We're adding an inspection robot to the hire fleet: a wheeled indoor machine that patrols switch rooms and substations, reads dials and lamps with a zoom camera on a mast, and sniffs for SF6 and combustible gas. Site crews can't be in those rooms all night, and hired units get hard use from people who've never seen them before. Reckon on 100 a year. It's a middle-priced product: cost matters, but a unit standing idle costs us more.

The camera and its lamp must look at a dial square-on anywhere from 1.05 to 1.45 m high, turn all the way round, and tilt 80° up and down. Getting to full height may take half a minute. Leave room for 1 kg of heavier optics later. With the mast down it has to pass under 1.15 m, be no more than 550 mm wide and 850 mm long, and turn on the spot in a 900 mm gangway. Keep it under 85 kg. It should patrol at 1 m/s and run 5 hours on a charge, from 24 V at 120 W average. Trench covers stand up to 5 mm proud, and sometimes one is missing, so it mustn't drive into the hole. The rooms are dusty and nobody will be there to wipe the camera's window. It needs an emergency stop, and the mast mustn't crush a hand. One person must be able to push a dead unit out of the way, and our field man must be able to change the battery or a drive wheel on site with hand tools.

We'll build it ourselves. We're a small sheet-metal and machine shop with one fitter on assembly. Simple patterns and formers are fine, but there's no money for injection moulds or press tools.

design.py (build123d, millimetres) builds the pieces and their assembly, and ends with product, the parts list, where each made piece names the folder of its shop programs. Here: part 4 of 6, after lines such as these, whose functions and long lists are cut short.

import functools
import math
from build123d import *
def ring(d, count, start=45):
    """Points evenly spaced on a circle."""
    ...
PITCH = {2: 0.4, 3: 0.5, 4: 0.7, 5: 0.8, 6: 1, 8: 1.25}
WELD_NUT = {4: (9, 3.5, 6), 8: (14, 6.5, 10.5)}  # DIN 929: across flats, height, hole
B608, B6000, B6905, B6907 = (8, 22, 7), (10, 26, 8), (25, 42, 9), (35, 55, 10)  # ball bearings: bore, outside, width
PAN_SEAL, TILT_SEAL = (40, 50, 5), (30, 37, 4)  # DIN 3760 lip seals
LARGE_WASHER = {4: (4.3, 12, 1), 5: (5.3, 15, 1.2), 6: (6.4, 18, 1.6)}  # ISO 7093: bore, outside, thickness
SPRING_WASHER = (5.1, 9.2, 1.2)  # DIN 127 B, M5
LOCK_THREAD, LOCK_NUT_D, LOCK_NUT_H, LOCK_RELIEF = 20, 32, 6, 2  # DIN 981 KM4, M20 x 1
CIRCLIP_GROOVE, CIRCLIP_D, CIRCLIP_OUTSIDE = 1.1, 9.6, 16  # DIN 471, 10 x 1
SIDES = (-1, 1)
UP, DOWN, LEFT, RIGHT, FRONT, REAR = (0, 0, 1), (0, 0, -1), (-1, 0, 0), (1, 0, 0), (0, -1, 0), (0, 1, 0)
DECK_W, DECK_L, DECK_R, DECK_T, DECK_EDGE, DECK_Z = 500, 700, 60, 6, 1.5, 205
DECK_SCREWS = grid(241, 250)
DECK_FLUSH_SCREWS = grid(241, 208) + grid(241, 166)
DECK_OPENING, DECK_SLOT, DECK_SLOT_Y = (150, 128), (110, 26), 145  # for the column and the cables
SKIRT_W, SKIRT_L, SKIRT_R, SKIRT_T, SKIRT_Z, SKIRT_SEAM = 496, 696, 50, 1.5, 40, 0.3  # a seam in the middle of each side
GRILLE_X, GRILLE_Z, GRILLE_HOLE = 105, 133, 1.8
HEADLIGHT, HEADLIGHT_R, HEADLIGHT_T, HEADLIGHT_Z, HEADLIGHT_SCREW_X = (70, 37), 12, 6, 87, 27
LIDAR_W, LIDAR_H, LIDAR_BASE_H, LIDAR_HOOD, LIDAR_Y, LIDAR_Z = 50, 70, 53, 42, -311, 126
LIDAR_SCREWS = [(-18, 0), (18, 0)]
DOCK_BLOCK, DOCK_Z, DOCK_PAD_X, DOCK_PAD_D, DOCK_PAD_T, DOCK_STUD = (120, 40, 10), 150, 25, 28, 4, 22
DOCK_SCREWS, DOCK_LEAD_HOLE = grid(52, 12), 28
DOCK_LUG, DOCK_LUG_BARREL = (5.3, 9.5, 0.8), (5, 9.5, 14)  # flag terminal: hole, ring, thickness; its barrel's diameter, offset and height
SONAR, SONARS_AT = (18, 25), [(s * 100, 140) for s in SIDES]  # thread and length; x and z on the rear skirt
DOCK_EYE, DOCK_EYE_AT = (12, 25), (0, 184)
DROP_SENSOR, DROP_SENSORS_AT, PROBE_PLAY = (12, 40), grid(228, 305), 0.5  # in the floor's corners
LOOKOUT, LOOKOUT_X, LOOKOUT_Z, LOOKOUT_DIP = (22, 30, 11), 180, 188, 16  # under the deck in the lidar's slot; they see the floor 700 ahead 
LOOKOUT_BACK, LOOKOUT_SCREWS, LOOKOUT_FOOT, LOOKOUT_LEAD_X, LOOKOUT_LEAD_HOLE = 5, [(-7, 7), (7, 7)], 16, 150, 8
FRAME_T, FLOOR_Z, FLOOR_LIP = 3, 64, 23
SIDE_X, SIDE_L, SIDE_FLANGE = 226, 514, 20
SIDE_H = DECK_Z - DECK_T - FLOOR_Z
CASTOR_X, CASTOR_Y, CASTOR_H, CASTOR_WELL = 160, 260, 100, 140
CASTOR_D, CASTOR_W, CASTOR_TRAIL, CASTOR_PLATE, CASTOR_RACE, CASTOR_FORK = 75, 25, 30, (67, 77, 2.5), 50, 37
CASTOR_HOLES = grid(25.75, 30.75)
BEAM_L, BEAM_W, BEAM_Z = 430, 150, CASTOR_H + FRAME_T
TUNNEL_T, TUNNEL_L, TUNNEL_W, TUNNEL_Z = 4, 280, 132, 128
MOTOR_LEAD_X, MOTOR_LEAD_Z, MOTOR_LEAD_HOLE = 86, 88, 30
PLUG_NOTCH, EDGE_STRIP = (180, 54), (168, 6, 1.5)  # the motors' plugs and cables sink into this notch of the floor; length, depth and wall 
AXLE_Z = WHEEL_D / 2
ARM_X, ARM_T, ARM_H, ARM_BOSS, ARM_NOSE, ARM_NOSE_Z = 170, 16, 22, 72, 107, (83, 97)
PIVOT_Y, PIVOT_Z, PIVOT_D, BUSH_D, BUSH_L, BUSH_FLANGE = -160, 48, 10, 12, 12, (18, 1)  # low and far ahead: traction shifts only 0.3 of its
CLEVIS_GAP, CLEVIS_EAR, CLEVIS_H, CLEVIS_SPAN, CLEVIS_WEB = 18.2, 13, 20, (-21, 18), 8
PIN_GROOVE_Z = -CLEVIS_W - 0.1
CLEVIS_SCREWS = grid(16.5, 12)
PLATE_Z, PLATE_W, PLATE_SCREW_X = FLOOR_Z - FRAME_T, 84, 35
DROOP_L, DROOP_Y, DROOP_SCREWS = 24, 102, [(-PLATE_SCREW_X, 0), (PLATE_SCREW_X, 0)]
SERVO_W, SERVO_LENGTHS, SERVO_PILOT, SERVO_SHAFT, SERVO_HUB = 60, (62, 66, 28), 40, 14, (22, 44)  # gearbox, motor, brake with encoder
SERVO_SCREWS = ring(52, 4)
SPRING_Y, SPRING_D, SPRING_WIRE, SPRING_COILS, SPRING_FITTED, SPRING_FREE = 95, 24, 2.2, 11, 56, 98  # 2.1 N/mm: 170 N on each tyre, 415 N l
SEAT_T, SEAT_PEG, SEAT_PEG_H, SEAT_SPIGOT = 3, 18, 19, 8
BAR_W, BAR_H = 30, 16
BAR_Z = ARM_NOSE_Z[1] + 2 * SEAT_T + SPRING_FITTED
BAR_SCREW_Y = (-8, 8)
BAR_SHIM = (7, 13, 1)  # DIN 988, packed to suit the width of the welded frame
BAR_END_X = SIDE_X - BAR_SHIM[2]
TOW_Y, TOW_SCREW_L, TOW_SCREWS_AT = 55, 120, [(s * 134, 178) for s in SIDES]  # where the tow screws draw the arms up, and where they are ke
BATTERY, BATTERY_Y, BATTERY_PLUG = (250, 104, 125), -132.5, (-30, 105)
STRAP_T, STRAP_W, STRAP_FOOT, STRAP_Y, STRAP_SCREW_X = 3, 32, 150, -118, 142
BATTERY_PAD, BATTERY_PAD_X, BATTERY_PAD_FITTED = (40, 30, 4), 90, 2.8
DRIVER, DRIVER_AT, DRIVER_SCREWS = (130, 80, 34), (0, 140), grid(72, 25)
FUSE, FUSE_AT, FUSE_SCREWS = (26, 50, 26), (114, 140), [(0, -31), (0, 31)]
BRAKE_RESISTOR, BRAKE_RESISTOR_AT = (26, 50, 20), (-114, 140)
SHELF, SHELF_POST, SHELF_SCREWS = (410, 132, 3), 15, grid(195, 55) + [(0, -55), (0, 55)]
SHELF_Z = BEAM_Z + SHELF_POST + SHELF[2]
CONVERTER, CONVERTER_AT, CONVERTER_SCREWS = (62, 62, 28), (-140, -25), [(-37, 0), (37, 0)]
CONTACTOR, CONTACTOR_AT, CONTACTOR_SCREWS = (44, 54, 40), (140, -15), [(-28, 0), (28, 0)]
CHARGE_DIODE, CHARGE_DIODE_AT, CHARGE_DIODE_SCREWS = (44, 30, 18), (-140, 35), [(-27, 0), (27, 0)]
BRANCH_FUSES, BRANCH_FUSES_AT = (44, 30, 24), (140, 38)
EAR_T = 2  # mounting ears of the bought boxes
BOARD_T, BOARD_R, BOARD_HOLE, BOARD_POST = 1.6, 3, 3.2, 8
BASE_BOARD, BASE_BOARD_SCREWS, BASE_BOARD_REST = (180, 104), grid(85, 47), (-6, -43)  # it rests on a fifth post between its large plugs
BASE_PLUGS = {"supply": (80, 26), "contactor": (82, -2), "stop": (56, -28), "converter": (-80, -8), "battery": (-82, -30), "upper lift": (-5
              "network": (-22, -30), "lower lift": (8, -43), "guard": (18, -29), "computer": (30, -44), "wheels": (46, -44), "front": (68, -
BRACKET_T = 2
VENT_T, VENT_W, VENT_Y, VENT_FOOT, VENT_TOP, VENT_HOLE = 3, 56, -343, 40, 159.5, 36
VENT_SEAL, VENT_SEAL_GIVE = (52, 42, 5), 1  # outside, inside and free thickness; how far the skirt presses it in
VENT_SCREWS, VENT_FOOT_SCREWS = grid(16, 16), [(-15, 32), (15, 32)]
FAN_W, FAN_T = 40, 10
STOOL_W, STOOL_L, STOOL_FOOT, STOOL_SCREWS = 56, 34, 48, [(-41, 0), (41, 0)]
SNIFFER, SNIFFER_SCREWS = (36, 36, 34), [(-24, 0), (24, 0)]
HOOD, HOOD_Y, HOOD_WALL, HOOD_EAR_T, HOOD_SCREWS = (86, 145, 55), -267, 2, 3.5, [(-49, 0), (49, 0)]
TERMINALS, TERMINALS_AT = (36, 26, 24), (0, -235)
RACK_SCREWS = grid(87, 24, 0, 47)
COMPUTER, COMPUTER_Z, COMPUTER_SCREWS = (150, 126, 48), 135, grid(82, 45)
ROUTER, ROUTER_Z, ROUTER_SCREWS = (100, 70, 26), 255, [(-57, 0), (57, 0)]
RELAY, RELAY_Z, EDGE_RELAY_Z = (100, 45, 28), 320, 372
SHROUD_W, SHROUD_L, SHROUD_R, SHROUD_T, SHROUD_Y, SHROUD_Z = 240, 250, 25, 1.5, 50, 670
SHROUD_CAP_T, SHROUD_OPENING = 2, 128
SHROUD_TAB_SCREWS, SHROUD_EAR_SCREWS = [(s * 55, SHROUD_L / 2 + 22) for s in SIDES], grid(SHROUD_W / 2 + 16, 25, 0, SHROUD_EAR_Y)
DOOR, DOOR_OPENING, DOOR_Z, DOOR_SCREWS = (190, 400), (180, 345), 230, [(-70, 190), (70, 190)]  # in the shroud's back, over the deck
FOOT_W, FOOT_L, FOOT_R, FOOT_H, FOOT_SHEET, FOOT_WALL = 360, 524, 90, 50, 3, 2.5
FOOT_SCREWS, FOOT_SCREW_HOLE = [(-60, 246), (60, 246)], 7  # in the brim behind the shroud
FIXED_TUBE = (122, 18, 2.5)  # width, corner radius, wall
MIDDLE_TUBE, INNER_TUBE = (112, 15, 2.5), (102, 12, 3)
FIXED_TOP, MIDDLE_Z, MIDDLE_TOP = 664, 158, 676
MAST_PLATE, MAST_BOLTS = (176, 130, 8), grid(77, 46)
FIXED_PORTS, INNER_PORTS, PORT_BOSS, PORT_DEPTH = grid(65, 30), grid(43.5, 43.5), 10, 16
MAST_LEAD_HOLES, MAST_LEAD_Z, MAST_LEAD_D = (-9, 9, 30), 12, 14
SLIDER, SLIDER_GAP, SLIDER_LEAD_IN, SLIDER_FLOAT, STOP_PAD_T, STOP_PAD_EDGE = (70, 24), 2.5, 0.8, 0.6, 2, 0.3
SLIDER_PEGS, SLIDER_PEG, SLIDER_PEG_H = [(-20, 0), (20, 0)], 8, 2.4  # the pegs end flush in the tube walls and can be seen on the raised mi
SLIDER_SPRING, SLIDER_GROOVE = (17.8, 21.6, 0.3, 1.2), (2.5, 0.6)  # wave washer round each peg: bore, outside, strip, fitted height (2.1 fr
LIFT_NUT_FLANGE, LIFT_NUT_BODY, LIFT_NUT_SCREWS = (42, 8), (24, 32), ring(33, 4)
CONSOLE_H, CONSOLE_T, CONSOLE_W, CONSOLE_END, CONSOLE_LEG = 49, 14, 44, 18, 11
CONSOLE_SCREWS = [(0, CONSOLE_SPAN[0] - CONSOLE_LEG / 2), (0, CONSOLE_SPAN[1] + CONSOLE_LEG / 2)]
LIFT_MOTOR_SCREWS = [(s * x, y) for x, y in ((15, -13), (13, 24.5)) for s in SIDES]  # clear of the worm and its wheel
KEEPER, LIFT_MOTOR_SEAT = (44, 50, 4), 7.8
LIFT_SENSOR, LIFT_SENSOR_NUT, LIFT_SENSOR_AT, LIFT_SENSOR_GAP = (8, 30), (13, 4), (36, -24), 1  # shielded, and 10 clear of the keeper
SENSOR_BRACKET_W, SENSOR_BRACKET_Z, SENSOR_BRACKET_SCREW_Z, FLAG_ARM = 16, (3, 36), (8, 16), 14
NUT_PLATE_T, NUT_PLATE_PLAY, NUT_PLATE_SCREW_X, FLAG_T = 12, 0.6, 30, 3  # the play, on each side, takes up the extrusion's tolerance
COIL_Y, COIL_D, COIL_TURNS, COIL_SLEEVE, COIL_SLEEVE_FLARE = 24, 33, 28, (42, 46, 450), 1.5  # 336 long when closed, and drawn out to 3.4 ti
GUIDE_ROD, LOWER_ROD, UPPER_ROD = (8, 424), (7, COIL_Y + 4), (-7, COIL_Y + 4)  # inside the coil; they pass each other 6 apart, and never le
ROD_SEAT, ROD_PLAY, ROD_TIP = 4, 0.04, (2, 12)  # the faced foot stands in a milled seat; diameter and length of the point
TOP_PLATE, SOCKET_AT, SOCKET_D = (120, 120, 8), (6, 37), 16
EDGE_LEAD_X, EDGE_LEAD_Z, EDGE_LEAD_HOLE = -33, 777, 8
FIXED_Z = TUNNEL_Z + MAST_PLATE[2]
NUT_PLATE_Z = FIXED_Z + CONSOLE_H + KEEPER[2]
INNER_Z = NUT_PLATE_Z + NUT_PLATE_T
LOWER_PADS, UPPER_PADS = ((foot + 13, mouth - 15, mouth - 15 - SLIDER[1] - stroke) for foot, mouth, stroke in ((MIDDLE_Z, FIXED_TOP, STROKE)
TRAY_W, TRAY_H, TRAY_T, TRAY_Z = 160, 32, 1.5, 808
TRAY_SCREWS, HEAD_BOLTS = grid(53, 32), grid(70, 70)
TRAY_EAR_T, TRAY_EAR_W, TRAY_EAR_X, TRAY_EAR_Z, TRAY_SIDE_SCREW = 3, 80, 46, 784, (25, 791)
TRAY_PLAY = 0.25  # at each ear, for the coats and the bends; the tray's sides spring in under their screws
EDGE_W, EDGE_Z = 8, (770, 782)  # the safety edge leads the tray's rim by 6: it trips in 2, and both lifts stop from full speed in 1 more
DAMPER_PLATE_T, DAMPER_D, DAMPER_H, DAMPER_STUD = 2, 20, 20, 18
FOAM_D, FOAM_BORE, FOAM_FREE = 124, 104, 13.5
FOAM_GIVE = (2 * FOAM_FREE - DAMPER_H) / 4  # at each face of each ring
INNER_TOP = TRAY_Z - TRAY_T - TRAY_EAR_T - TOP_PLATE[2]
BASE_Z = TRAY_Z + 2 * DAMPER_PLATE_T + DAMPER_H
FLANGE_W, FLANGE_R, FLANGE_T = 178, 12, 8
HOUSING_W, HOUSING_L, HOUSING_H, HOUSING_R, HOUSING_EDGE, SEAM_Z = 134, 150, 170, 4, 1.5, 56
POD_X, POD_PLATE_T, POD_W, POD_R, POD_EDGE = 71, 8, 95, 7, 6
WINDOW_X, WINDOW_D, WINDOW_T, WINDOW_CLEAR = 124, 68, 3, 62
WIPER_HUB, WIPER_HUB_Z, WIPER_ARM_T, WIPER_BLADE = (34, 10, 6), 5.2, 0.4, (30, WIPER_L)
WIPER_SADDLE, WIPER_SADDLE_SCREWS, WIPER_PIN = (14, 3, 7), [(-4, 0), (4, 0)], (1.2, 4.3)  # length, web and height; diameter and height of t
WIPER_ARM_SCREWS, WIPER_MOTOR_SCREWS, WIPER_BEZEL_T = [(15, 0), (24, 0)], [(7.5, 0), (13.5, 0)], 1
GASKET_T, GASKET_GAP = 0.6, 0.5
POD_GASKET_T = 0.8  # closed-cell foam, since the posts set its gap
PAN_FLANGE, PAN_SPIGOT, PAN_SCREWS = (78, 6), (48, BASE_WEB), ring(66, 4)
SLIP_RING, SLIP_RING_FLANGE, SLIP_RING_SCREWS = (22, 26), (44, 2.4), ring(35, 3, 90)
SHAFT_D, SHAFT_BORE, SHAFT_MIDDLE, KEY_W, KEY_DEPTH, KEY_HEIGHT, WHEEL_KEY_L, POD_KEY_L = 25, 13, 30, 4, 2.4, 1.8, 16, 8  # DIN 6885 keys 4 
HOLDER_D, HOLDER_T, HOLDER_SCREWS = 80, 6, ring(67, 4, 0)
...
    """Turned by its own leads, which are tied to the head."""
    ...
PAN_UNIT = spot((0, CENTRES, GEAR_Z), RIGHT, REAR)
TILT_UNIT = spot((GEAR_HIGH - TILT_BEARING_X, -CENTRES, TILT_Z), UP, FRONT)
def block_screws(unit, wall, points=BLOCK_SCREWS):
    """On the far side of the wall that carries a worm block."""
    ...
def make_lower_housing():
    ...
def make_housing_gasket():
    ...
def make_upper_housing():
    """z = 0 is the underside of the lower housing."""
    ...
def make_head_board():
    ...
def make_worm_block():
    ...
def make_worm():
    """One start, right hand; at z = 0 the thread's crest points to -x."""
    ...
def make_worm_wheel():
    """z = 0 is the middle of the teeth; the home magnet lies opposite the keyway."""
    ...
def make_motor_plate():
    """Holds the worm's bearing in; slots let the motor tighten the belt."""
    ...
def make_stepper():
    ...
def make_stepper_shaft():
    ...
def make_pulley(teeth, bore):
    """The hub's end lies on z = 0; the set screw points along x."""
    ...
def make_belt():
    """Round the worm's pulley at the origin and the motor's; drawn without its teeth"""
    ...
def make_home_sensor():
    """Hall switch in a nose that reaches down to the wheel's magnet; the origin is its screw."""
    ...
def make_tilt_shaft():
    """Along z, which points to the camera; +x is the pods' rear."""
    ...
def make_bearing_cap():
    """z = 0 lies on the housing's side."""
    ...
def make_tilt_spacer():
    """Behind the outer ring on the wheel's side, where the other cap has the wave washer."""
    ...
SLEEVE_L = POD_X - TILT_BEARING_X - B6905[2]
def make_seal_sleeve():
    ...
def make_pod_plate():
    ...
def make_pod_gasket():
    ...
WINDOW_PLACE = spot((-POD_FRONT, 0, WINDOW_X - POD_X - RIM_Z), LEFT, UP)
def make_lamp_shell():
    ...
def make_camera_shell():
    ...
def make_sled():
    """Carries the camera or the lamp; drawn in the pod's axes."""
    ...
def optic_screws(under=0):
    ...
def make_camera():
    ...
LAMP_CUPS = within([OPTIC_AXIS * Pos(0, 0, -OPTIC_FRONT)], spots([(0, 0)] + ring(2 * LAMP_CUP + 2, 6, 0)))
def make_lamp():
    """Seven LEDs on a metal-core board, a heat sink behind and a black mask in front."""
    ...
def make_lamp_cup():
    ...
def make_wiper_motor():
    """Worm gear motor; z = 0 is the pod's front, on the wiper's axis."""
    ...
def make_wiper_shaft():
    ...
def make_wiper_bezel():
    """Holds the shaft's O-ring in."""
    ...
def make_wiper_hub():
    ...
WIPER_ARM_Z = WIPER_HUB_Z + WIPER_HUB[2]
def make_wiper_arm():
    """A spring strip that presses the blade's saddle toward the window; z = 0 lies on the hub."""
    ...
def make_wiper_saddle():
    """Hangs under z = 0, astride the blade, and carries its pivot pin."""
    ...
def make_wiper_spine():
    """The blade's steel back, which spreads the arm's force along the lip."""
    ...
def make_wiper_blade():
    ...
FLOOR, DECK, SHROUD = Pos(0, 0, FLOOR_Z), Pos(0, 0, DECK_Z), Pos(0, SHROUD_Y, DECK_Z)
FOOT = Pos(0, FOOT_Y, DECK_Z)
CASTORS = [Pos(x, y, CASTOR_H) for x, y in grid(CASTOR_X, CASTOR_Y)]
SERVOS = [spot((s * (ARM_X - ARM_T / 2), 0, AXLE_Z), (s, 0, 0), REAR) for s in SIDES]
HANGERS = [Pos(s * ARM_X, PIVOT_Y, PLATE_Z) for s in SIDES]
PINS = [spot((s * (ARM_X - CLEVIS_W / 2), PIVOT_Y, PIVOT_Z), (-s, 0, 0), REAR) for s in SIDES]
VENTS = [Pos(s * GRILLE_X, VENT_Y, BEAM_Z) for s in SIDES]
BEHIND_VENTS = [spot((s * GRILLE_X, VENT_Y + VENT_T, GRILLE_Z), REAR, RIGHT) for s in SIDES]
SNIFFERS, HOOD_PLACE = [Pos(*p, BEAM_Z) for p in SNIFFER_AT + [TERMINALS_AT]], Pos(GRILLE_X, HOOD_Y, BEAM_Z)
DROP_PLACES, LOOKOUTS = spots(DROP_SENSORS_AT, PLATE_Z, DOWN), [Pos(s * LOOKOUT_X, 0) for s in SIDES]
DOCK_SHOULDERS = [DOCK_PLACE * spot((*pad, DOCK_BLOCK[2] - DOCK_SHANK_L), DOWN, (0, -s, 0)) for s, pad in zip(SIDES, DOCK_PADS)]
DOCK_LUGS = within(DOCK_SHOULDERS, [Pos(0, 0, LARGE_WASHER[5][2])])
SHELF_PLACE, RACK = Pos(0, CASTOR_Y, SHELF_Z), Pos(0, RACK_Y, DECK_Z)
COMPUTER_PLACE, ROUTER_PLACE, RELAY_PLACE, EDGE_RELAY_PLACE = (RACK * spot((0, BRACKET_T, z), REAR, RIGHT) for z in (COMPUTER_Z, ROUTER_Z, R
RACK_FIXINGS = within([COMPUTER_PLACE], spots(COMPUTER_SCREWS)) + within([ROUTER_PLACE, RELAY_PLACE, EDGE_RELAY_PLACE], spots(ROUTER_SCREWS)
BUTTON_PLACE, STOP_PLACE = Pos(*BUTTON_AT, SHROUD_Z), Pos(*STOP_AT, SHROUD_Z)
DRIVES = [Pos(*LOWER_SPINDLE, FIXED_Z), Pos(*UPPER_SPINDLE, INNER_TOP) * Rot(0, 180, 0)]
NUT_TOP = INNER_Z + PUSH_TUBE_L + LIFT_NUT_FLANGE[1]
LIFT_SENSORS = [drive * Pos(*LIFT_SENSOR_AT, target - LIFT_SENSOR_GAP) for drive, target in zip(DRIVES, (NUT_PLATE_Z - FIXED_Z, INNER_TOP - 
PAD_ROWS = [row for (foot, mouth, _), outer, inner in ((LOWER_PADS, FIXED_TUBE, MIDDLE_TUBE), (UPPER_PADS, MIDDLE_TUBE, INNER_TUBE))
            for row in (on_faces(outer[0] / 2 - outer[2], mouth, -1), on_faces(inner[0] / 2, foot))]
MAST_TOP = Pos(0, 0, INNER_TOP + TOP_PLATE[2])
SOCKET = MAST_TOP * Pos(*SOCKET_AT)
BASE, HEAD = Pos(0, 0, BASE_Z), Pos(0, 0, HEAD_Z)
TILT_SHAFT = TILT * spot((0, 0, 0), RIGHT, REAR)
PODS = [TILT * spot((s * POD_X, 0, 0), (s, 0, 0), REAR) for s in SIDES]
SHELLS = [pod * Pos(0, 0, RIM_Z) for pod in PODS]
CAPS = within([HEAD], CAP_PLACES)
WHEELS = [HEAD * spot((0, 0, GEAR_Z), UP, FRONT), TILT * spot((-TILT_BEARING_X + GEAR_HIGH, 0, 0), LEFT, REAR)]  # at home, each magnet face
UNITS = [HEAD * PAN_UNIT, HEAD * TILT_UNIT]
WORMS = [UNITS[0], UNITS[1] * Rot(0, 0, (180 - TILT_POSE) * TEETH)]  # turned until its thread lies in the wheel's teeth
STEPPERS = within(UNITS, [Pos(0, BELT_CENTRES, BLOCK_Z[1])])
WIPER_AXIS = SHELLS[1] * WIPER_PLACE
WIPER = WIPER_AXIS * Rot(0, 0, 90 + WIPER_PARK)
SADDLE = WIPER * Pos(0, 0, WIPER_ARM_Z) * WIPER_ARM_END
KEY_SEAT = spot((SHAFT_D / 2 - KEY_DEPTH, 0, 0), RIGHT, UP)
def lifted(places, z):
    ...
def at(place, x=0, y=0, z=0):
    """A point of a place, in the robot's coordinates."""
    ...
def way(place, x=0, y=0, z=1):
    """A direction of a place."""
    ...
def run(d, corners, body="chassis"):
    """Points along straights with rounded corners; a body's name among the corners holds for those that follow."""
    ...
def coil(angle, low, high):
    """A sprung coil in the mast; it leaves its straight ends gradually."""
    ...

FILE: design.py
def coiled(angle, rise, below, above):
    """One of the two cables that lie in each other's turns."""
    d, (x, y) = 6, ring(COIL_D, 1, angle)[0]
    low, high = ((x, COIL_Y + y, z + rise) for z in (NUT_PLATE_Z, INNER_TOP - 60))
    through = run(d, [*below, (*low[:2], FIXED_Z + MAST_LEAD_Z), low]) + coil(angle, low[2], high[2]) + run(d, [high, "mast top", (*high[:2], high[2] + 5), *above])
    return {"d": d, "finish": "black rubber", "through": through}

def base_plug(name, z, aside=0):
    """From a plug of the base board up to the height z."""
    x, y = BASE_PLUGS[name][0], BASE_PLUGS[name][1] + aside
    return (x, CASTOR_Y + y, SHELF_Z + BOARD_POST + BOARD_T), (x, CASTOR_Y + y, z)


def head_plug(name, z):
    x, y = HEAD_PLUGS[name]
    return at(HEAD, x, HEAD_BOARD_Y + y, HOUSING_WALL + HEAD_BOARD_POST + BOARD_T), at(HEAD, x, HEAD_BOARD_Y + y, z)


def copies(name, first, last=None):
    """Copies 1 to `first`, or `first` to `last`."""
    return [f"{name}-{k}" for k in (range(first, last + 1) if last else range(1, first + 1))]


def share(name, each, k):
    """The k-th lot of `each` copies."""
    return copies(name, (k - 1) * each + 1, k * each)


def put(names, direction, travel=30):
    return {"put": [names] if isinstance(names, str) else names, "from": list(direction), "travel": travel}


def put_along(names, *moves):
    return {"put": [names] if isinstance(names, str) else names, "path": [list(move) for move in moves]}


def group(name, first, *steps):
    return {"group": name, "steps": [{"put": [first] if isinstance(first, str) else first}, *steps]}


def tapped(places, m, depth):
    """The tapped holes of a bought part."""
    return [{"male": False, "d": m, "pitch": PITCH[m], "from": at(p), "to": at(p, z=-depth)} for p in places]


def thread(male, d, pitch, z0, z1):
    return [{"male": male, "d": d, "pitch": pitch, "from": [0, 0, z0], "to": [0, 0, z1]}]


def made(folder, material, finish, **more):
    return {"folder": folder, "material": material, "finish": finish, **more}


def bought(name, material, finish, grams, **more):
    return {"bought": name, "material": material, "finish": finish, "grams": grams, **more}


def hinge(name, on, moves, place, axis=UP, **more):
    return {"name": name, "type": "hinge", "on": on, "moves": moves, "at": at(place), "axis": way(place, *axis), **more}


def arm_angle(y, z, reach_z):
    """How far a swing arm turns until its point (y, z) is at the height reach_z."""
    dy, dz = y - PIVOT_Y, z - PIVOT_Z
    return round(math.degrees(math.asin((reach_z - PIVOT_Z) / math.hypot(dy, dz)) - math.atan2(dz, dy)), 2)


if __name__ == "__main__":
    cap, button, flush = make_cap_screw, make_button_screw, make_flush_screw
    side_frame, swing_arm, clevis, pivot_pin, pivot_bush = make_side_frame(), make_swing_arm(), make_clevis(), make_pivot_pin(), make_pivot_bush()
    hanger_plate, droop_plate, foam_ring = make_hanger_plate(), make_droop_plate(), make_foam_ring()
    spring_seat, wheel_spring, wheel_servo, wheel_shaft = make_spring_seat(), make_wheel_spring(), make_wheel_servo(), make_wheel_shaft()
    wheel_core, tyre, castor_plate, castor_fork, castor_wheel = make_wheel_core(), make_tyre(), make_castor_plate(), make_castor_fork(), make_castor_wheel()
    outrigger, vent_bracket, marker_strip, dock_contact, vent_seal = make_outrigger(), make_vent_bracket(), make_marker_strip(), make_dock_contact(), make_vent_seal()
    sniffer, slider, console, keeper, spindle, lift_nut = make_unit(SNIFFER, SNIFFER_SCREWS, 3), make_slider(), make_console(), make_keeper(), make_spindle(), make_lift_nut()
    lift_motor, lift_hub, lift_sensor, damper, damper_plate = make_lift_motor(), make_lift_hub(), make_lift_sensor(), make_damper(), make_damper_plate()
    worm_block, worm, worm_wheel, motor_plate, home_sensor = make_worm_block(), make_worm(), make_worm_wheel(), make_motor_plate(), make_home_sensor()
    stepper, stepper_shaft, belt = make_stepper(), make_stepper_shaft(), make_belt()
    worm_pulley, motor_pulley = make_pulley(PULLEY_TEETH[0], B608[0]), make_pulley(PULLEY_TEETH[1], STEPPER_SHAFT[0])
    bearing_cap, seal_sleeve, pod_plate, pod_gasket, sled, lamp_cup = make_bearing_cap(), make_seal_sleeve(), make_pod_plate(), make_pod_gasket(), make_sled(), make_lamp_cup()
    worm_bearings = within(WORMS, [Pos(0, 0, -WORM_SPAN - B608[2]), Pos(0, 0, WORM_SPAN)])
    sprung_slider, stop_pad, guide_rod, tray_ear, battery_pad = make_sprung_slider(), make_stop_pad(), make_guide_rod(), make_tray_ear(), make_battery_pad()
    sprung_places = [p for row in PAD_ROWS for p in row[SPRUNG_FACES]]
    lookout, lookout_bracket, sensor_bracket, dock_lug = make_lookout(), make_lookout_bracket(), make_sensor_bracket(), make_dock_lug()
    rods = [Pos(*LOWER_ROD, FIXED_Z - ROD_SEAT), spot((*UPPER_ROD, INNER_TOP + ROD_SEAT), DOWN)]
    sensor_nuts = [Pos(*LIFT_SENSOR_AT, z) for z in (SENSOR_BRACKET_Z[1] - BRACKET_T - LIFT_SENSOR_NUT[1], SENSOR_BRACKET_Z[1])]
    behind_bearings = lifted(CAPS, CAP_T - CAP_L + B6905[2])

    assembly = Compound(children=[
        FLOOR * make_floor_pan(),  # Floor pan-1
        *[Rot(0, 0, a) * Pos(SIDE_X, 0, FLOOR_Z) * side_frame for a in (180, 0)],  # Side frame
        *[spot((*p, FLOOR_Z + SIDE_H - FRAME_T), DOWN, REAR) * make_nut(4, *WELD_NUT[4][:2]) for p in sorted(DECK_SCREWS + DECK_FLUSH_SCREWS)],  # Deck nut
        Pos(0, -CASTOR_Y, BEAM_Z) * make_front_beam(),  # Front beam-1
        Pos(0, CASTOR_Y, BEAM_Z) * make_rear_beam(),  # Rear beam-1
        FLOOR * make_tunnel(),  # Tunnel-1
        *[p * make_nut(8, *WELD_NUT[8][:2]) for p in spots(MAST_BOLTS, TUNNEL_Z - TUNNEL_T, DOWN)],  # Weld nut
        *[Rot(0, 0, a) * spot((0, y, 0), FRONT, RIGHT) * outrigger for a in (180, 0) for y in (-TUNNEL_W / 2, TUNNEL_W / 2 + TUNNEL_T)],  # Outrigger
        FLOOR * make_battery_stop(),  # Battery stop-1
        make_dock_bracket(),  # Dock bracket-1
        make_slot_cover(),  # Slot cover-1
        *[spot((s * MOTOR_LEAD_X, TUNNEL_W / 2, MOTOR_LEAD_Z), REAR) * make_grommet(MOTOR_LEAD_HOLE, TUNNEL_T) for s in SIDES],  # Tunnel grommet
        FLOOR * Pos(0, PLUG_NOTCH[1]) * make_floor_strip(),  # Floor strip-1
        *[p * castor_plate for p in CASTORS],  # Castor plate
        *[p * castor_fork for p in CASTORS],  # Castor fork
        *[p * castor_wheel for p in CASTORS],  # Castor wheel
        *[p * cap(8, 16) for p in within(CASTORS, spots(CASTOR_HOLES, -CASTOR_PLATE[2], DOWN))],  # Castor screw
        *[p * make_nut(8, *WELD_NUT[8][:2]) for p in within(CASTORS, spots(CASTOR_HOLES, FRAME_T))],  # Castor nut
        *[p * hanger_plate for p in HANGERS],  # Hanger plate
        *[Pos(s * ARM_X, DROOP_Y, PLATE_Z) * droop_plate for s in SIDES],  # Droop plate
        *[p * make_clinch_nut(5) for p in spots(PLATE_SCREWS, FLOOR_Z) + spots(STRAP_SCREWS, PLATE_Z, DOWN)],  # Floor nut
        *[p * cap(5, 10) for p in spots(PLATE_SCREWS, PLATE_Z - FRAME_T, DOWN)],  # Plate screw
        *[p * clevis for p in lifted(HANGERS, -FRAME_T)],  # Clevis
        *[p * cap(5, 12) for p in within(HANGERS, spots(CLEVIS_SCREWS))],  # Clevis screw
        *[p * pivot_pin for p in PINS],  # Pivot pin
        *[p * make_circlip(CIRCLIP_D, CIRCLIP_OUTSIDE) for p in lifted(PINS, PIN_GROOVE_Z - 1.05)],  # Pivot circlip
        *[spot((s * ARM_X, PIVOT_Y, PIVOT_Z - ARM_H / 2), DOWN) * make_set_screw(5, 6) for s in SIDES],  # Pivot set screw
        *[spot((s * ARM_X - ARM_T / 2, 0, AXLE_Z), RIGHT, REAR) * swing_arm for s in SIDES],  # Swing arm
        *[spot((s * ARM_X + j * (CLEVIS_GAP / 2 - BUSH_FLANGE[1]), PIVOT_Y, PIVOT_Z), (-j, 0, 0)) * pivot_bush for s in SIDES for j in SIDES],  # Pivot bush
        *[p * wheel_servo for p in SERVOS],  # Wheel servo
        *[p * wheel_shaft for p in SERVOS],  # Wheel shaft
        *[p * cap(5, 25) for p in within(SERVOS, spots(SERVO_SCREWS, ARM_T))],  # Servo screw
        *[p * spot((SERVO_SHAFT / 2 - 3, 0, sum(SERVO_HUB) / 2), RIGHT, UP) * make_key(5, 16) for p in SERVOS],  # Wheel key
        *[p * wheel_core for p in SERVOS],  # Wheel core
        *[p * tyre for p in SERVOS],  # Tyre
        *[p * make_ring(5.3, 22, 2) for p in lifted(SERVOS, SERVO_HUB[1])],  # Wheel washer
        *[p * cap(5, 12) for p in lifted(SERVOS, SERVO_HUB[1] + 2)],  # Wheel screw
        *[spot((s * ARM_X, SPRING_Y, z), up) * spring_seat for z, up in ((ARM_NOSE_Z[1], UP), (BAR_Z, DOWN)) for s in SIDES],  # Spring seat
        *[Pos(s * ARM_X, SPRING_Y, ARM_NOSE_Z[1] + SEAT_T) * wheel_spring for s in SIDES],  # Wheel spring
        Pos(0, SPRING_Y, BAR_Z) * make_spring_bar(),  # Spring bar-1
        *[spot((s * BAR_END_X, SPRING_Y + y, BAR_Z + BAR_H / 2), (s, 0, 0)) * make_ring(*BAR_SHIM) for s in SIDES for y in BAR_SCREW_Y],  # Bar shim
        *[spot((s * (SIDE_X + FRAME_T), SPRING_Y + y, BAR_Z + BAR_H / 2), (s, 0, 0)) * cap(6, 16) for s in SIDES for y in BAR_SCREW_Y],  # Bar screw

        Pos(0, BATTERY_Y, FLOOR_Z) * make_battery(),  # Battery-1
        Pos(0, STRAP_Y, FLOOR_Z) * make_battery_strap(),  # Battery strap-1
        *[Pos(s * BATTERY_PAD_X, STRAP_Y, FLOOR_Z + BATTERY[2] + BATTERY_PAD_FITTED - BATTERY_PAD[2]) * battery_pad for s in SIDES],  # Battery pad
        *[p * cap(5, 10) for p in spots(STRAP_SCREWS, FLOOR_Z + STRAP_T)],  # Strap screw
        Pos(*DRIVER_AT, FLOOR_Z) * make_unit(DRIVER, DRIVER_SCREWS, 3),  # Wheel driver-1
        Pos(*FUSE_AT, FLOOR_Z) * make_unit(FUSE, FUSE_SCREWS, 3),  # Fuse-1
        Pos(*BRAKE_RESISTOR_AT, FLOOR_Z) * make_unit(BRAKE_RESISTOR, FUSE_SCREWS, 3, 4),  # Brake resistor-1
        *[FLOOR * p * button(3, 6) for p in lifted(FLOOR_SCREWS, EAR_T)],  # Floor screw
        *[p * make_probe(DROP_SENSOR) for p in DROP_PLACES],  # Drop sensor
        *[p * make_standoff(3, SHELF_POST, 6) for p in spots(SHELF_SCREWS, BEAM_Z, UP, (0, CASTOR_Y))],  # Shelf post
        SHELF_PLACE * make_shelf(),  # Shelf-1
        *[SHELF_PLACE * p * button(3, 8) for p in spots(SHELF_SCREWS)],  # Shelf screw
        SHELF_PLACE * Pos(*CONVERTER_AT) * make_unit(CONVERTER, CONVERTER_SCREWS, 3),  # Converter-1
        SHELF_PLACE * Pos(*CONTACTOR_AT) * make_unit(CONTACTOR, CONTACTOR_SCREWS, 3),  # Contactor-1
        SHELF_PLACE * Pos(*CHARGE_DIODE_AT) * make_unit(CHARGE_DIODE, CHARGE_DIODE_SCREWS, 3),  # Charge diode-1
        SHELF_PLACE * Pos(*BRANCH_FUSES_AT) * make_unit(BRANCH_FUSES, CHARGE_DIODE_SCREWS, 3),  # Branch fuses-1
        *[SHELF_PLACE * p * button(3, 6) for p in lifted(SHELF_UNIT_SCREWS, EAR_T)],  # Unit screw
        *[SHELF_PLACE * p * make_standoff(3, BOARD_POST, 6) for p in spots(BASE_BOARD_SCREWS)],  # Base board post
        SHELF_PLACE * Pos(*BASE_BOARD_REST) * make_standoff(3, BOARD_POST, 6),  # Base board rest-1
        SHELF_PLACE * Pos(0, 0, BOARD_POST) * make_base_board(),  # Base board-1
        *[SHELF_PLACE * p * button(3, 6) for p in spots(BASE_BOARD_SCREWS, BOARD_POST + BOARD_T)],  # Base board screw
        *[p * vent_bracket for p in VENTS],  # Vent bracket
        *[spot((s * GRILLE_X, SKIRT_T - SKIRT_L / 2 - VENT_SEAL_GIVE, GRILLE_Z), REAR, RIGHT) * vent_seal for s in SIDES],  # Vent seal
        BEHIND_VENTS[0] * make_speaker(),  # Speaker-1
        *[BEHIND_VENTS[0] * p * button(3, 5) for p in spots(VENT_SCREWS, EAR_T)],  # Speaker screw
        BEHIND_VENTS[1] * make_fan(),  # Fan-1
        *[BEHIND_VENTS[1] * p * button(3, 16) for p in spots(VENT_SCREWS, FAN_T)],  # Fan screw
        Pos(0, LIDAR_Y, BEAM_Z) * make_lidar_stool(),  # Lidar stool-1
        Pos(0, LIDAR_Y, LIDAR_Z) * make_lidar(),  # Lidar-1
        *[p * button(3, 8) for p in spots(LIDAR_SCREWS, LIDAR_Z - BRACKET_T, DOWN, (0, LIDAR_Y))],  # Lidar screw
        SNIFFERS[0] * sniffer,  # SF6 module-1
        SNIFFERS[1] * sniffer,  # Gas module-1
        SNIFFERS[2] * sniffer,  # Climate module-1
        SNIFFERS[3] * make_unit(TERMINALS, SNIFFER_SCREWS, 3),  # Front terminals-1
        *[p * button(3, 6) for p in within(VENTS, spots(VENT_FOOT_SCREWS, VENT_T)) + spots(STOOL_SCREWS, BEAM_Z + BRACKET_T, UP, (0, LIDAR_Y)) + within(SNIFFERS, spots(SNIFFER_SCREWS, EAR_T))],  # Beam screw
        HOOD_PLACE * make_sensor_hood(),  # Sensor hood-1
        *[HOOD_PLACE * p * button(3, 6) for p in spots(HOOD_SCREWS, HOOD_EAR_T)],  # Hood screw

        make_front_skirt(),  # Front skirt-1
        make_ledge(),  # Ledge-1
        *[p * LOOKOUT_SEAT * lookout_bracket for p in LOOKOUTS],  # Look-ahead bracket
        *[p * LOOKOUT_SEAT * lookout for p in LOOKOUTS],  # Look-ahead sensor
        *[p * button(3, 14) for p in within(within(LOOKOUTS, [LOOKOUT_SEAT]), spots(LOOKOUT_SCREWS, LOOKOUT[2]))],  # Look-ahead screw
        *[p * make_grommet(LOOKOUT_LEAD_HOLE, SKIRT_T) for p in LOOKOUT_LEADS],  # Ledge grommet
        make_rear_skirt(),  # Rear skirt-1
        *[p * button(3, 6) for p in skirt_screws(-1) + skirt_screws(1)],  # Skirt screw
        *[p * marker_strip for p in strip_places(-1) + strip_places(1)],  # Marker strip
        HEADLIGHT_PLACE * make_headlight(),  # Headlight-1
        HEADLIGHT_PLACE * make_headlight_lens(),  # Headlight lens-1
        *[HEADLIGHT_PLACE * p * button(3, 10) for p in spots(HEADLIGHT_SCREWS, HEADLIGHT_T)],  # Headlight screw
        DOCK_PLACE * make_dock_block(),  # Dock block-1
        *[DOCK_PLACE * p * dock_contact for p in spots(DOCK_PADS, DOCK_BLOCK[2])],  # Dock contact
        *[p * make_ring(*LARGE_WASHER[5]) for p in DOCK_SHOULDERS],  # Dock washer
        *[p * dock_lug for p in DOCK_LUGS],  # Dock lug
        *[p * make_ring(*SPRING_WASHER) for p in lifted(DOCK_LUGS, DOCK_LUG[2])],  # Dock spring washer
        *[p * make_nut(5) for p in lifted(DOCK_LUGS, DOCK_LUG[2] + SPRING_WASHER[2])],  # Dock nut
        *[DOCK_PLACE * p * button(3, 16) for p in spots(DOCK_SCREWS, DOCK_BLOCK[2])],  # Dock screw
        *[HEADLIGHT_PLACE * p * make_clinch_nut(3) for p in spots(HEADLIGHT_SCREWS, -SKIRT_T, DOWN)],  # Skirt nut
        *[p * make_probe(SONAR) for p in SONAR_PLACES],  # Sonar
        *[p * make_nut(SONAR[0], 24, 4) for p in lifted(SONAR_PLACES, -SKIRT_T - 4)],  # Sonar nut
        DOCK_EYE_PLACE * make_probe(DOCK_EYE),  # Dock eye-1
        *[p * make_nut(12, 17, 4) for p in lifted(DROP_PLACES, -FRAME_T - 4) + lifted([DOCK_EYE_PLACE], -SKIRT_T - 4)],  # Probe nut
        MAIN_SWITCH_PLACE * make_panel_body(32, 8, 36),  # Main switch-1
        MAIN_SWITCH_PLACE * make_switch_knob(),  # Main switch knob-1
        DECK * make_deck(),  # Deck-1
        *[p * cap(4, 16) for p in spots(DECK_SCREWS, DECK_Z)],  # Deck screw
        *[p * flush(4, 16) for p in spots(DECK_FLUSH_SCREWS, DECK_Z)],  # Deck flush screw
        DECK * Pos(0, DECK_SLOT_Y) * make_deck_grommet(),  # Deck grommet-1
        *[p * make_ring(*LARGE_WASHER[6]) for p in spots(TOW_SCREWS_AT, DECK_Z)],  # Tow washer
        *[p * make_hex_screw(6, TOW_SCREW_L) for p in spots(TOW_SCREWS_AT, DECK_Z + LARGE_WASHER[6][2])],  # Tow screw
        RACK * make_rack(),  # Rack-1
        *[RACK * p * cap(5, 8) for p in spots(RACK_SCREWS, BRACKET_T)],  # Rack screw
        COMPUTER_PLACE * make_unit(COMPUTER, COMPUTER_SCREWS, 4, 14),  # Computer-1
        ROUTER_PLACE * make_unit(ROUTER, ROUTER_SCREWS, 4),  # Router-1
        RELAY_PLACE * make_unit(RELAY, ROUTER_SCREWS, 4),  # Safety relay-1
        EDGE_RELAY_PLACE * make_unit(RELAY, ROUTER_SCREWS, 4),  # Edge relay-1
        *[p * button(4, 8) for p in lifted(RACK_FIXINGS, EAR_T)],  # Computer screw
        *[p * spot((0, 0, -BRACKET_T), DOWN) * make_clinch_nut(4) for p in RACK_FIXINGS],  # Rack nut
        SHROUD * make_shroud_half(),  # Shroud half-1
        SHROUD * make_shroud_back(),  # Shroud back-1
        SHROUD * DOOR_PLACE * make_shroud_door(),  # Shroud door-1
        *[SHROUD * DOOR_PLACE * p * make_clinch_nut(4) for p in spots(DOOR_SCREWS, -SHROUD_T, DOWN)],  # Door nut
        *[SHROUD * DOOR_PLACE * p * button(4, 8) for p in spots(DOOR_SCREWS, SHROUD_T)],  # Door screw
        Pos(0, 0, SHROUD_Z) * make_shroud_cap(),  # Shroud cap-1
        *[SHROUD * p * button(4, 8) for p in spots(SHROUD_EAR_SCREWS + SHROUD_TAB_SCREWS, SHROUD_T)],  # Shroud screw
        BUTTON_PLACE * make_panel_body(25, 2.2, 30),  # Start button-1
        BUTTON_PLACE * Pos(0, 0, -5) * make_ring(0, 17, 7.5),  # Start button face-1
        STOP_PLACE * make_panel_body(29.5, 11, 40),  # Stop button-1
        STOP_PLACE * make_stop_head(),  # Stop button head-1
        *[p * Pos(0, 0, -t - 4) * make_nut(22, 26, 4) for p, t in ((MAIN_SWITCH_PLACE, SKIRT_T), (BUTTON_PLACE, SHROUD_CAP_T), (STOP_PLACE, SHROUD_CAP_T))],  # Panel nut
        ANTENNA_PLACE * make_antenna(),  # Antenna-1
        ANTENNA_PLACE * Pos(0, 0, -SKIRT_T - 4) * make_nut(12, 17, 4),  # Antenna nut-1
        FOOT * make_foot(),  # Foot-1
        FOOT * make_foot_trim(),  # Foot trim-1
        *[FOOT * p * make_ring(*LARGE_WASHER[4]) for p in spots(FOOT_SCREWS, FOOT_WALL)],  # Foot washer
        *[FOOT * p * button(4, 10) for p in spots(FOOT_SCREWS, FOOT_WALL + LARGE_WASHER[4][2])],  # Foot screw

        Pos(0, 0, TUNNEL_Z) * make_mast_plate(),  # Mast plate-1
        *[p * cap(8, 20) for p in spots(MAST_BOLTS, FIXED_Z)],  # Mast bolt
        Pos(0, 0, FIXED_Z) * make_fixed_tube(),  # Fixed tube-1

        Pos(0, 0, MIDDLE_Z) * make_middle_tube(),  # Middle tube-1
        Pos(0, 0, INNER_Z) * make_inner_tube(),  # Inner tube-1
        *[p * flush(5, 20) for p in spots(FIXED_PORTS, TUNNEL_Z, DOWN) + spots(INNER_PORTS, INNER_TOP + TOP_PLATE[2])],  # Port screw
        *[spot((x, FIXED_TUBE[0] / 2, FIXED_Z + MAST_LEAD_Z), REAR) * make_grommet(MAST_LEAD_D, FIXED_TUBE[2]) for x in MAST_LEAD_HOLES],  # Mast grommet
        spot((EDGE_LEAD_X, INNER_TUBE[0] / 2, EDGE_LEAD_Z), REAR) * make_grommet(EDGE_LEAD_HOLE, INNER_TUBE[2]),  # Edge grommet-1
        *[p * slider for row in PAD_ROWS for p in row[RIGID_FACES]],  # Slider
        *[p * sprung_slider for p in lifted(sprung_places, SLIDER_FLOAT)],  # Sprung slider
        *[p * make_wave_washer(*SLIDER_SPRING) for p in within(sprung_places, spots(SLIDER_PEGS))],  # Slider spring
        *[p * stop_pad for tube, pads in ((MIDDLE_TUBE, LOWER_PADS), (INNER_TUBE, UPPER_PADS)) for p in on_faces(tube[0] / 2, pads[2])[RIGID_FACES]],  # Stop pad
        Pos(0, 0, FIXED_TOP) * make_fixed_collar(),  # Fixed collar-1
        Pos(0, 0, MIDDLE_TOP) * make_middle_collar(),  # Middle collar-1
        Pos(0, 0, NUT_PLATE_Z) * make_nut_plate(),  # Nut plate-1
        *[p * cap(4, 10) for p in nut_plate_screws(NUT_PLATE_W / 2, NUT_PLATE_Z)],  # Nut plate screw
        Pos(0, COIL_Y, NUT_PLATE_Z) * make_coil_sleeve(),  # Coil sleeve-1
        *[p * guide_rod for p in rods],  # Guide rod
        *[p * spot((0, 0, ROD_SEAT - TOP_PLATE[2]), DOWN) * flush(4, 12) for p in rods],  # Guide rod screw
        Pos(*UPPER_SPINDLE, INNER_Z) * make_push_tube(),  # Push tube-1
        *[p * flush(4, 20) for p in spots(LIFT_NUT_SCREWS, NUT_PLATE_Z, DOWN, UPPER_SPINDLE)],  # Push tube screw
        *[p * lift_nut for p in (Pos(*LOWER_SPINDLE, INNER_Z), spot((*UPPER_SPINDLE, NUT_TOP), DOWN, LEFT))],  # Lift nut
        Pos(*UPPER_SPINDLE, NUT_TOP) * make_home_flag(),  # Home flag-1
        *[p * button(4, 16) for p in spots(LIFT_NUT_SCREWS, INNER_Z + LIFT_NUT_FLANGE[1], UP, LOWER_SPINDLE)],  # Lift nut screw
        *[p * flush(4, 20) for p in spots(LIFT_NUT_SCREWS, NUT_TOP + FLAG_T, UP, UPPER_SPINDLE)],  # Flag screw
        *[p * console for p in DRIVES],  # Console
        *[p * flush(6, 20) for p in within(DRIVES, spots(CONSOLE_SCREWS, -TOP_PLATE[2], DOWN))],  # Console screw
        *[p * lift_motor for p in DRIVES],  # Lift motor
        *[p * lift_hub for p in DRIVES],  # Lift motor hub
        *[p * cap(4, 45) for p in within(DRIVES, spots(LIFT_MOTOR_SCREWS, LIFT_MOTOR_SEAT, DOWN))],  # Lift motor screw
        *[p * keeper for p in lifted(DRIVES, CONSOLE_H)],  # Keeper
        *[p * spindle for p in lifted(DRIVES, CONSOLE_H)],  # Spindle
        *[p * make_inner_ring(B6000) for p in lifted(DRIVES, CONSOLE_H - B6000[2])],  # Spindle inner ring
        *[p * make_outer_ring(B6000) for p in lifted(DRIVES, CONSOLE_H - B6000[2])],  # Spindle outer ring
        *[p * make_circlip(CIRCLIP_D, CIRCLIP_OUTSIDE) for p in lifted(DRIVES, CONSOLE_H - B6000[2] - 1.05)],  # Spindle circlip
        *[p * sensor_bracket for p in DRIVES],  # Sensor bracket
        *[p * button(3, 8) for p in lifted(within(DRIVES, BRACKET_SCREWS), BRACKET_T)],  # Sensor bracket screw
        *[p * lift_sensor for p in LIFT_SENSORS],  # Lift sensor
        *[p * make_nut(LIFT_SENSOR[0], *LIFT_SENSOR_NUT) for p in within(DRIVES, sensor_nuts)],  # Lift sensor nut
        Pos(0, 0, INNER_TOP) * make_top_plate(),  # Top plate-1
        SOCKET * make_head_socket(),  # Head socket-1
        SOCKET * Pos(0, 0, -TOP_PLATE[2] - 3) * make_nut(SOCKET_D, 19, 3),  # Socket nut-1
        SOCKET * make_head_plug(),  # Head plug-1
        *[MAST_TOP * Rot(0, 0, a) * tray_ear for a in (180, 0)],  # Tray ear
        *[p * spot((0, 0, -TRAY_T - TRAY_PLAY - TRAY_EAR_T), DOWN) * make_clinch_nut(4) for p in tray_side_screws(TRAY_W / 2, 0)],  # Ear nut
        *[p * button(4, 8) for p in tray_side_screws(TRAY_W / 2, 0)],  # Tray side screw
        Pos(0, 0, EDGE_Z[1]) * make_edge_rail(),  # Edge rail-1
        make_safety_edge(),  # Safety edge-1
        Pos(0, 0, TRAY_Z) * make_tray(),  # Tray-1
        *[Pos(0, 0, z) * damper_plate for z in (TRAY_Z, BASE_Z - DAMPER_PLATE_T)],  # Damper plate
        *[MAST_TOP * p * button(5, 10) for p in spots(TRAY_SCREWS, TRAY_EAR_T)],  # Tray screw
        *[p * damper for p in spots(HEAD_BOLTS, TRAY_Z + DAMPER_PLATE_T)],  # Damper
        *[p * make_nylon_nut(6) for p in spots(HEAD_BOLTS, TRAY_Z - TRAY_T, DOWN)],  # Damper nut
        *[Pos(0, 0, z) * foam_ring for z in (TRAY_Z + DAMPER_PLATE_T - FOAM_GIVE, BASE_Z - DAMPER_PLATE_T - FOAM_FREE + FOAM_GIVE)],  # Foam ring
        *[BASE * p * button(6, 16) for p in spots(HEAD_BOLTS, FLANGE_T)],  # Head bolt

        BASE * make_pan_base(),  # Pan base-1
        BASE * BREATHER_PLACE * make_breather(),  # Breather-1
        BASE * Pos(0, 0, WEB_TOP) * Rot(0, 0, -90) * make_pan_shaft(),  # Pan shaft-1
        *[BASE * p * cap(5, 14) for p in spots(PAN_SCREWS, WEB_Z, DOWN)],  # Pan shaft screw
        BASE * Pos(0, 0, WEB_Z) * Rot(0, 0, -90) * make_slip_ring(),  # Slip ring-1
        BASE * Pos(0, 0, WEB_Z) * make_slip_rotor(),  # Slip ring rotor-1
        *[BASE * Rot(0, 0, -90) * p * button(3, 8) for p in spots(SLIP_RING_SCREWS, WEB_Z - SLIP_RING_FLANGE[1], DOWN)],  # Slip ring screw
        HEAD * make_lower_housing(),  # Lower housing-1
        *[HEAD * Pos(0, 0, z) * make_inner_ring(B6907) for z in (0, B6907[2])],  # Pan inner ring
        *[HEAD * Pos(0, 0, z) * make_outer_ring(B6907) for z in (0, B6907[2])],  # Pan outer ring
        HEAD * make_seal_holder(),  # Seal holder-1
        HEAD * Pos(0, 0, -PAN_SEAL[2]) * make_lip_seal(PAN_SEAL),  # Pan seal-1
        *[HEAD * p * flush(4, 12) for p in spots(HOLDER_SCREWS, -HOLDER_T, DOWN)],  # Holder screw
        *[p * worm_wheel for p in WHEELS],  # Worm wheel
        *[p * Pos(-MAGNET_R, 0, -GEAR_W / 2) * make_ring(0, MAGNET_D, GEAR_W) for p in WHEELS],  # Home magnet
        *[p * KEY_SEAT * make_key(KEY_W, WHEEL_KEY_L) for p in lifted(WHEELS, (GEAR_LOW + GEAR_HIGH) / 2)],  # Worm wheel key
        *[p * make_lock_nut() for p in lifted(WHEELS[:1], GEAR_HIGH) + lifted(PODS, POD_PLATE_T)],  # Lock nut
        *[p * worm_block for p in UNITS],  # Worm block
        *[HEAD * p * button(5, 30) for p in block_screws(PAN_UNIT, PLATFORM_Z - BLOCK_SCREW_SEAT[1])],  # Pan block screw
        *[HEAD * p * button(5, 16) for p in block_screws(TILT_UNIT, HOUSING_WALL)],  # Tilt block screw
        HEAD * block_screws(PAN_UNIT, PLATFORM_Z - 30, [BLOCK_DOWEL])[0] * make_dowel(BLOCK_DOWEL_D, 30),  # Pan block dowel-1
        HEAD * block_screws(TILT_UNIT, HOUSING_WALL - 12, [BLOCK_DOWEL])[0] * make_dowel(BLOCK_DOWEL_D, 12),  # Tilt block dowel-1
        *[p * worm for p in WORMS],  # Worm
        *[p * make_inner_ring(B608) for p in worm_bearings],  # Worm inner ring
        *[p * make_outer_ring(B608) for p in worm_bearings],  # Worm outer ring
        *[p * make_ring(*SHIM, SHIM_T) for p in lifted(UNITS, -WORM_SPAN - B608[2] - SHIM_T)],  # Worm shim
        *[p * motor_plate for p in lifted(UNITS, BLOCK_Z[1])],  # Motor plate
        *[p * button(3, 8) for p in within(UNITS, spots(BLOCK_END_SCREWS, BLOCK_Z[1] + MOTOR_PLATE_T))],  # Motor plate screw
        *[p * stepper for p in STEPPERS],  # Stepper
        *[p * stepper_shaft for p in STEPPERS],  # Stepper shaft
        *[p * button(3, 6) for p in within(STEPPERS, spots(STEPPER_SCREWS, MOTOR_PLATE_T))],  # Stepper screw
        *[p * worm_pulley for p in lifted(WORMS, PULLEY_Z)],  # Worm pulley
        *[p * motor_pulley for p in lifted(STEPPERS, PULLEY_Z - BLOCK_Z[1])],  # Motor pulley
        *[p * spot((B608[0] / 2 + 4.5, 0, PULLEY_Z + PULLEY_HUB / 2), RIGHT) * make_set_screw(3, 5) for p in WORMS],  # Worm pulley screw
        *[p * spot((STEPPER_SHAFT[0] / 2 + 4.5, 0, PULLEY_Z - BLOCK_Z[1] + PULLEY_HUB / 2), RIGHT) * make_set_screw(3, 5) for p in STEPPERS],  # Motor pulley screw
        *[p * belt for p in lifted(UNITS, PULLEY_Z + PULLEY_HUB + 1.5)],  # Belt
        *[p * spot((HOME_SENSOR_SCREW, BLOCK_H / 2, 0), REAR, RIGHT) * home_sensor for p in UNITS],  # Home sensor
        *[p * spot((HOME_SENSOR_SCREW, BLOCK_H / 2 + HOME_SENSOR[2], 0), REAR) * button(3, 10) for p in UNITS],  # Home sensor screw
        *[HEAD * p * make_standoff(3, HEAD_BOARD_POST) for p in spots(HEAD_BOARD_SCREWS, HOUSING_WALL, UP, (0, HEAD_BOARD_Y))],  # Head board post
        *[HEAD * p * flush(3, 10) for p in spots(HEAD_BOARD_SCREWS, 0, DOWN, (0, HEAD_BOARD_Y))],  # Post screw
        HEAD * Pos(0, HEAD_BOARD_Y, HOUSING_WALL + HEAD_BOARD_POST) * make_head_board(),  # Head board-1
        *[HEAD * p * button(3, 6) for p in spots(HEAD_BOARD_SCREWS, HOUSING_WALL + HEAD_BOARD_POST + BOARD_T, UP, (0, HEAD_BOARD_Y))],  # Head board screw
        HEAD * Pos(0, 0, SEAM_Z - (GASKET_GAP + GASKET_T) / 2) * make_housing_gasket(),  # Housing gasket-1
        HEAD * make_upper_housing(),  # Upper housing-1
        *[HEAD * p * cap(4, 35) for p in spots(HOUSING_SCREWS, HOUSING_SCREW_SEAT[1], DOWN)],  # Housing screw

        TILT_SHAFT * make_tilt_shaft(),  # Tilt shaft-1
        *[p * bearing_cap for p in CAPS],  # Bearing cap
        *[p * flush(3, 8) for p in within(CAPS, spots(CAP_SCREWS, CAP_T))],  # Cap screw
        *[p * make_inner_ring(B6905) for p in lifted(CAPS, CAP_T - CAP_L)],  # Tilt inner ring
        *[p * make_outer_ring(B6905) for p in lifted(CAPS, CAP_T - CAP_L)],  # Tilt outer ring
        behind_bearings[0] * make_tilt_spacer(),  # Tilt spacer-1
        behind_bearings[1] * make_wave_washer(*TILT_SPRING),  # Tilt spring-1
        *[p * Rot(180, 0, 0) * make_lip_seal(TILT_SEAL) for p in lifted(behind_bearings, TILT_SPRING[3] + TILT_SEAL[2])],  # Tilt seal
        *[p * seal_sleeve for p in lifted(PODS, -SLEEVE_L)],  # Seal sleeve
        *[p * KEY_SEAT * make_key(KEY_W, POD_KEY_L) for p in lifted(PODS, POD_KEY_L / 2)],  # Pod key
        *[p * pod_plate for p in PODS],  # Pod plate
        *[p * Pos(-TILT_STOP_R, 0, POD_PLATE_T - TILT_STOP_PIN[1]) * make_dowel(*TILT_STOP_PIN) for p in PODS],  # Stop pin
        *[p * make_standoff(4, POD_POST, 6) for p in within(PODS, spots(POD_SCREWS, POD_PLATE_T))],  # Pod post
        *[p * pod_gasket for p in lifted(PODS, POD_PLATE_T + (GASKET_GAP - POD_GASKET_T) / 2)],  # Pod gasket
        SHELLS[0] * make_lamp_shell(),  # Lamp shell-1
        SHELLS[1] * make_camera_shell(),  # Camera shell-1
        *[p * flush(4, 14) for p in within(SHELLS, spots(POD_SCREWS, SHELL_H))],  # Pod screw
        *[p * sled for p in PODS],  # Sled
        *[p * button(4, 8) for p in within(PODS, spots(SLED_SCREWS, POD_PLATE_T + BRACKET_T))],  # Sled screw
        *[p * button(3, 6) for p in within(PODS, optic_screws(BRACKET_T))],  # Optic screw
        PODS[0] * make_lamp(),  # Lamp-1
        *[PODS[0] * p * lamp_cup for p in LAMP_CUPS],  # Lamp lens
        PODS[1] * make_camera(),  # Camera-1
        SHELLS[0] * WINDOW_PLACE * Pos(0, 0, -WINDOW_T) * make_ring(0, WINDOW_D, WINDOW_T),  # Lamp window-1
        SHELLS[1] * WINDOW_PLACE * Pos(0, 0, -WINDOW_T) * make_ring(0, WINDOW_D, WINDOW_T),  # Camera window-1
        WIPER_AXIS * make_wiper_motor(),  # Wiper motor-1
        WIPER * make_wiper_shaft(),  # Wiper shaft-1
        WIPER_AXIS * Pos(0, 0, -0.6) * make_o_ring(WIPER_SHAFT_D, 1),  # Wiper O-ring-1
        WIPER_AXIS * make_wiper_bezel(),  # Wiper bezel-1
        *[WIPER_AXIS * p * cap(2, 10) for p in spots(WIPER_MOTOR_SCREWS, WIPER_BEZEL_T)],  # Wiper motor screw
        WIPER * Pos(0, 0, WIPER_HUB_Z) * make_wiper_hub(),  # Wiper hub-1
        WIPER * spot((-WIPER_TAIL, 0, WIPER_HUB_Z + WIPER_HUB[2] / 2), LEFT) * make_set_screw(3, 5),  # Wiper set screw-1
        WIPER * Pos(0, 0, WIPER_ARM_Z) * make_wiper_arm(),  # Wiper arm-1
        *[WIPER * p * cap(2, 5) for p in spots(WIPER_ARM_SCREWS, WIPER_ARM_Z + WIPER_ARM_T)],  # Wiper arm screw
        SADDLE * make_wiper_saddle(),  # Wiper saddle-1
        *[SADDLE * p * cap(2, 3) for p in spots(WIPER_SADDLE_SCREWS, WIPER_ARM_T)],  # Saddle screw
        WIPER * make_wiper_spine(),  # Wiper spine-1
        WIPER * make_wiper_blade(),  # Wiper blade-1
    ])

    STEEL, SHEET, ALU, FORMABLE, EXTRUDED, CAST = "mild steel S235", "steel DC01", "aluminium 6061-T6", "aluminium 5052-H32", "aluminium 6063-T6", "aluminium A356"
    WHITE, IVORY, FRAME, SILVER = "#f1f3f4 paint", "#eceadb paint", "dark grey paint", "aluminium"
    CASTOR = "plate castor with swivel head, polyurethane wheel 75, 100 high, 75 kg"
    SERVO = "brushless servo 24 V 150 W 3000 rpm with encoder, power-off brake 0.35 N m and 20:1 planetary gearbox, 60 mm flange, angled plug"
    DRIVE_WHEEL = "polyurethane drive wheel 160 x 40, bore 14 with keyway"
    LIFT_MOTOR = "worm gear motor 24 V 60 W 300 rpm 1.1 N m, brushless outer rotor 45 mm, 15:1, with built-in driver and open-collector Hall outputs, hollow D output 8"
    BLADE = "wiper blade 70 mm, steel-backed, pivoted at its middle in a saddle"
    LEAD_SCREW = "lead screw Tr16 x 4 x 400 with machined end and flange nut"
    STEPPER = "hybrid stepper NEMA 17, 24 V 1.2 A, 0.42 N m, 40 long, flat on the shaft"
    WIPER_MOTOR = "micro worm gear motor 12 V 30 rpm 0.15 N m with absolute encoder on the output, D shaft 3"
    CAPSULE = "capsule slip ring 22 mm, 12 ways 2 A with Ethernet pairs"
    HEADLAMP, LAMP = "LED work lamp 24 V 5 W, 70 x 37", "LED illuminator 24 V 7 W, seven lenses, on a heat sink"
    MAIN, START, STOP = "rotary main switch 22 mm, 32 A", "stainless push switch for a 22 mm hole, two NO contacts, 24 V 5 A", "mushroom emergency stop switch for a 22 mm hole, two NC contacts, 24 V 6 A"
    panel_thread = thread(True, 22, 1.5, -16, 0)
    lock_thread = lambda z0, z1: thread(True, LOCK_THREAD, 1, z0, z1)
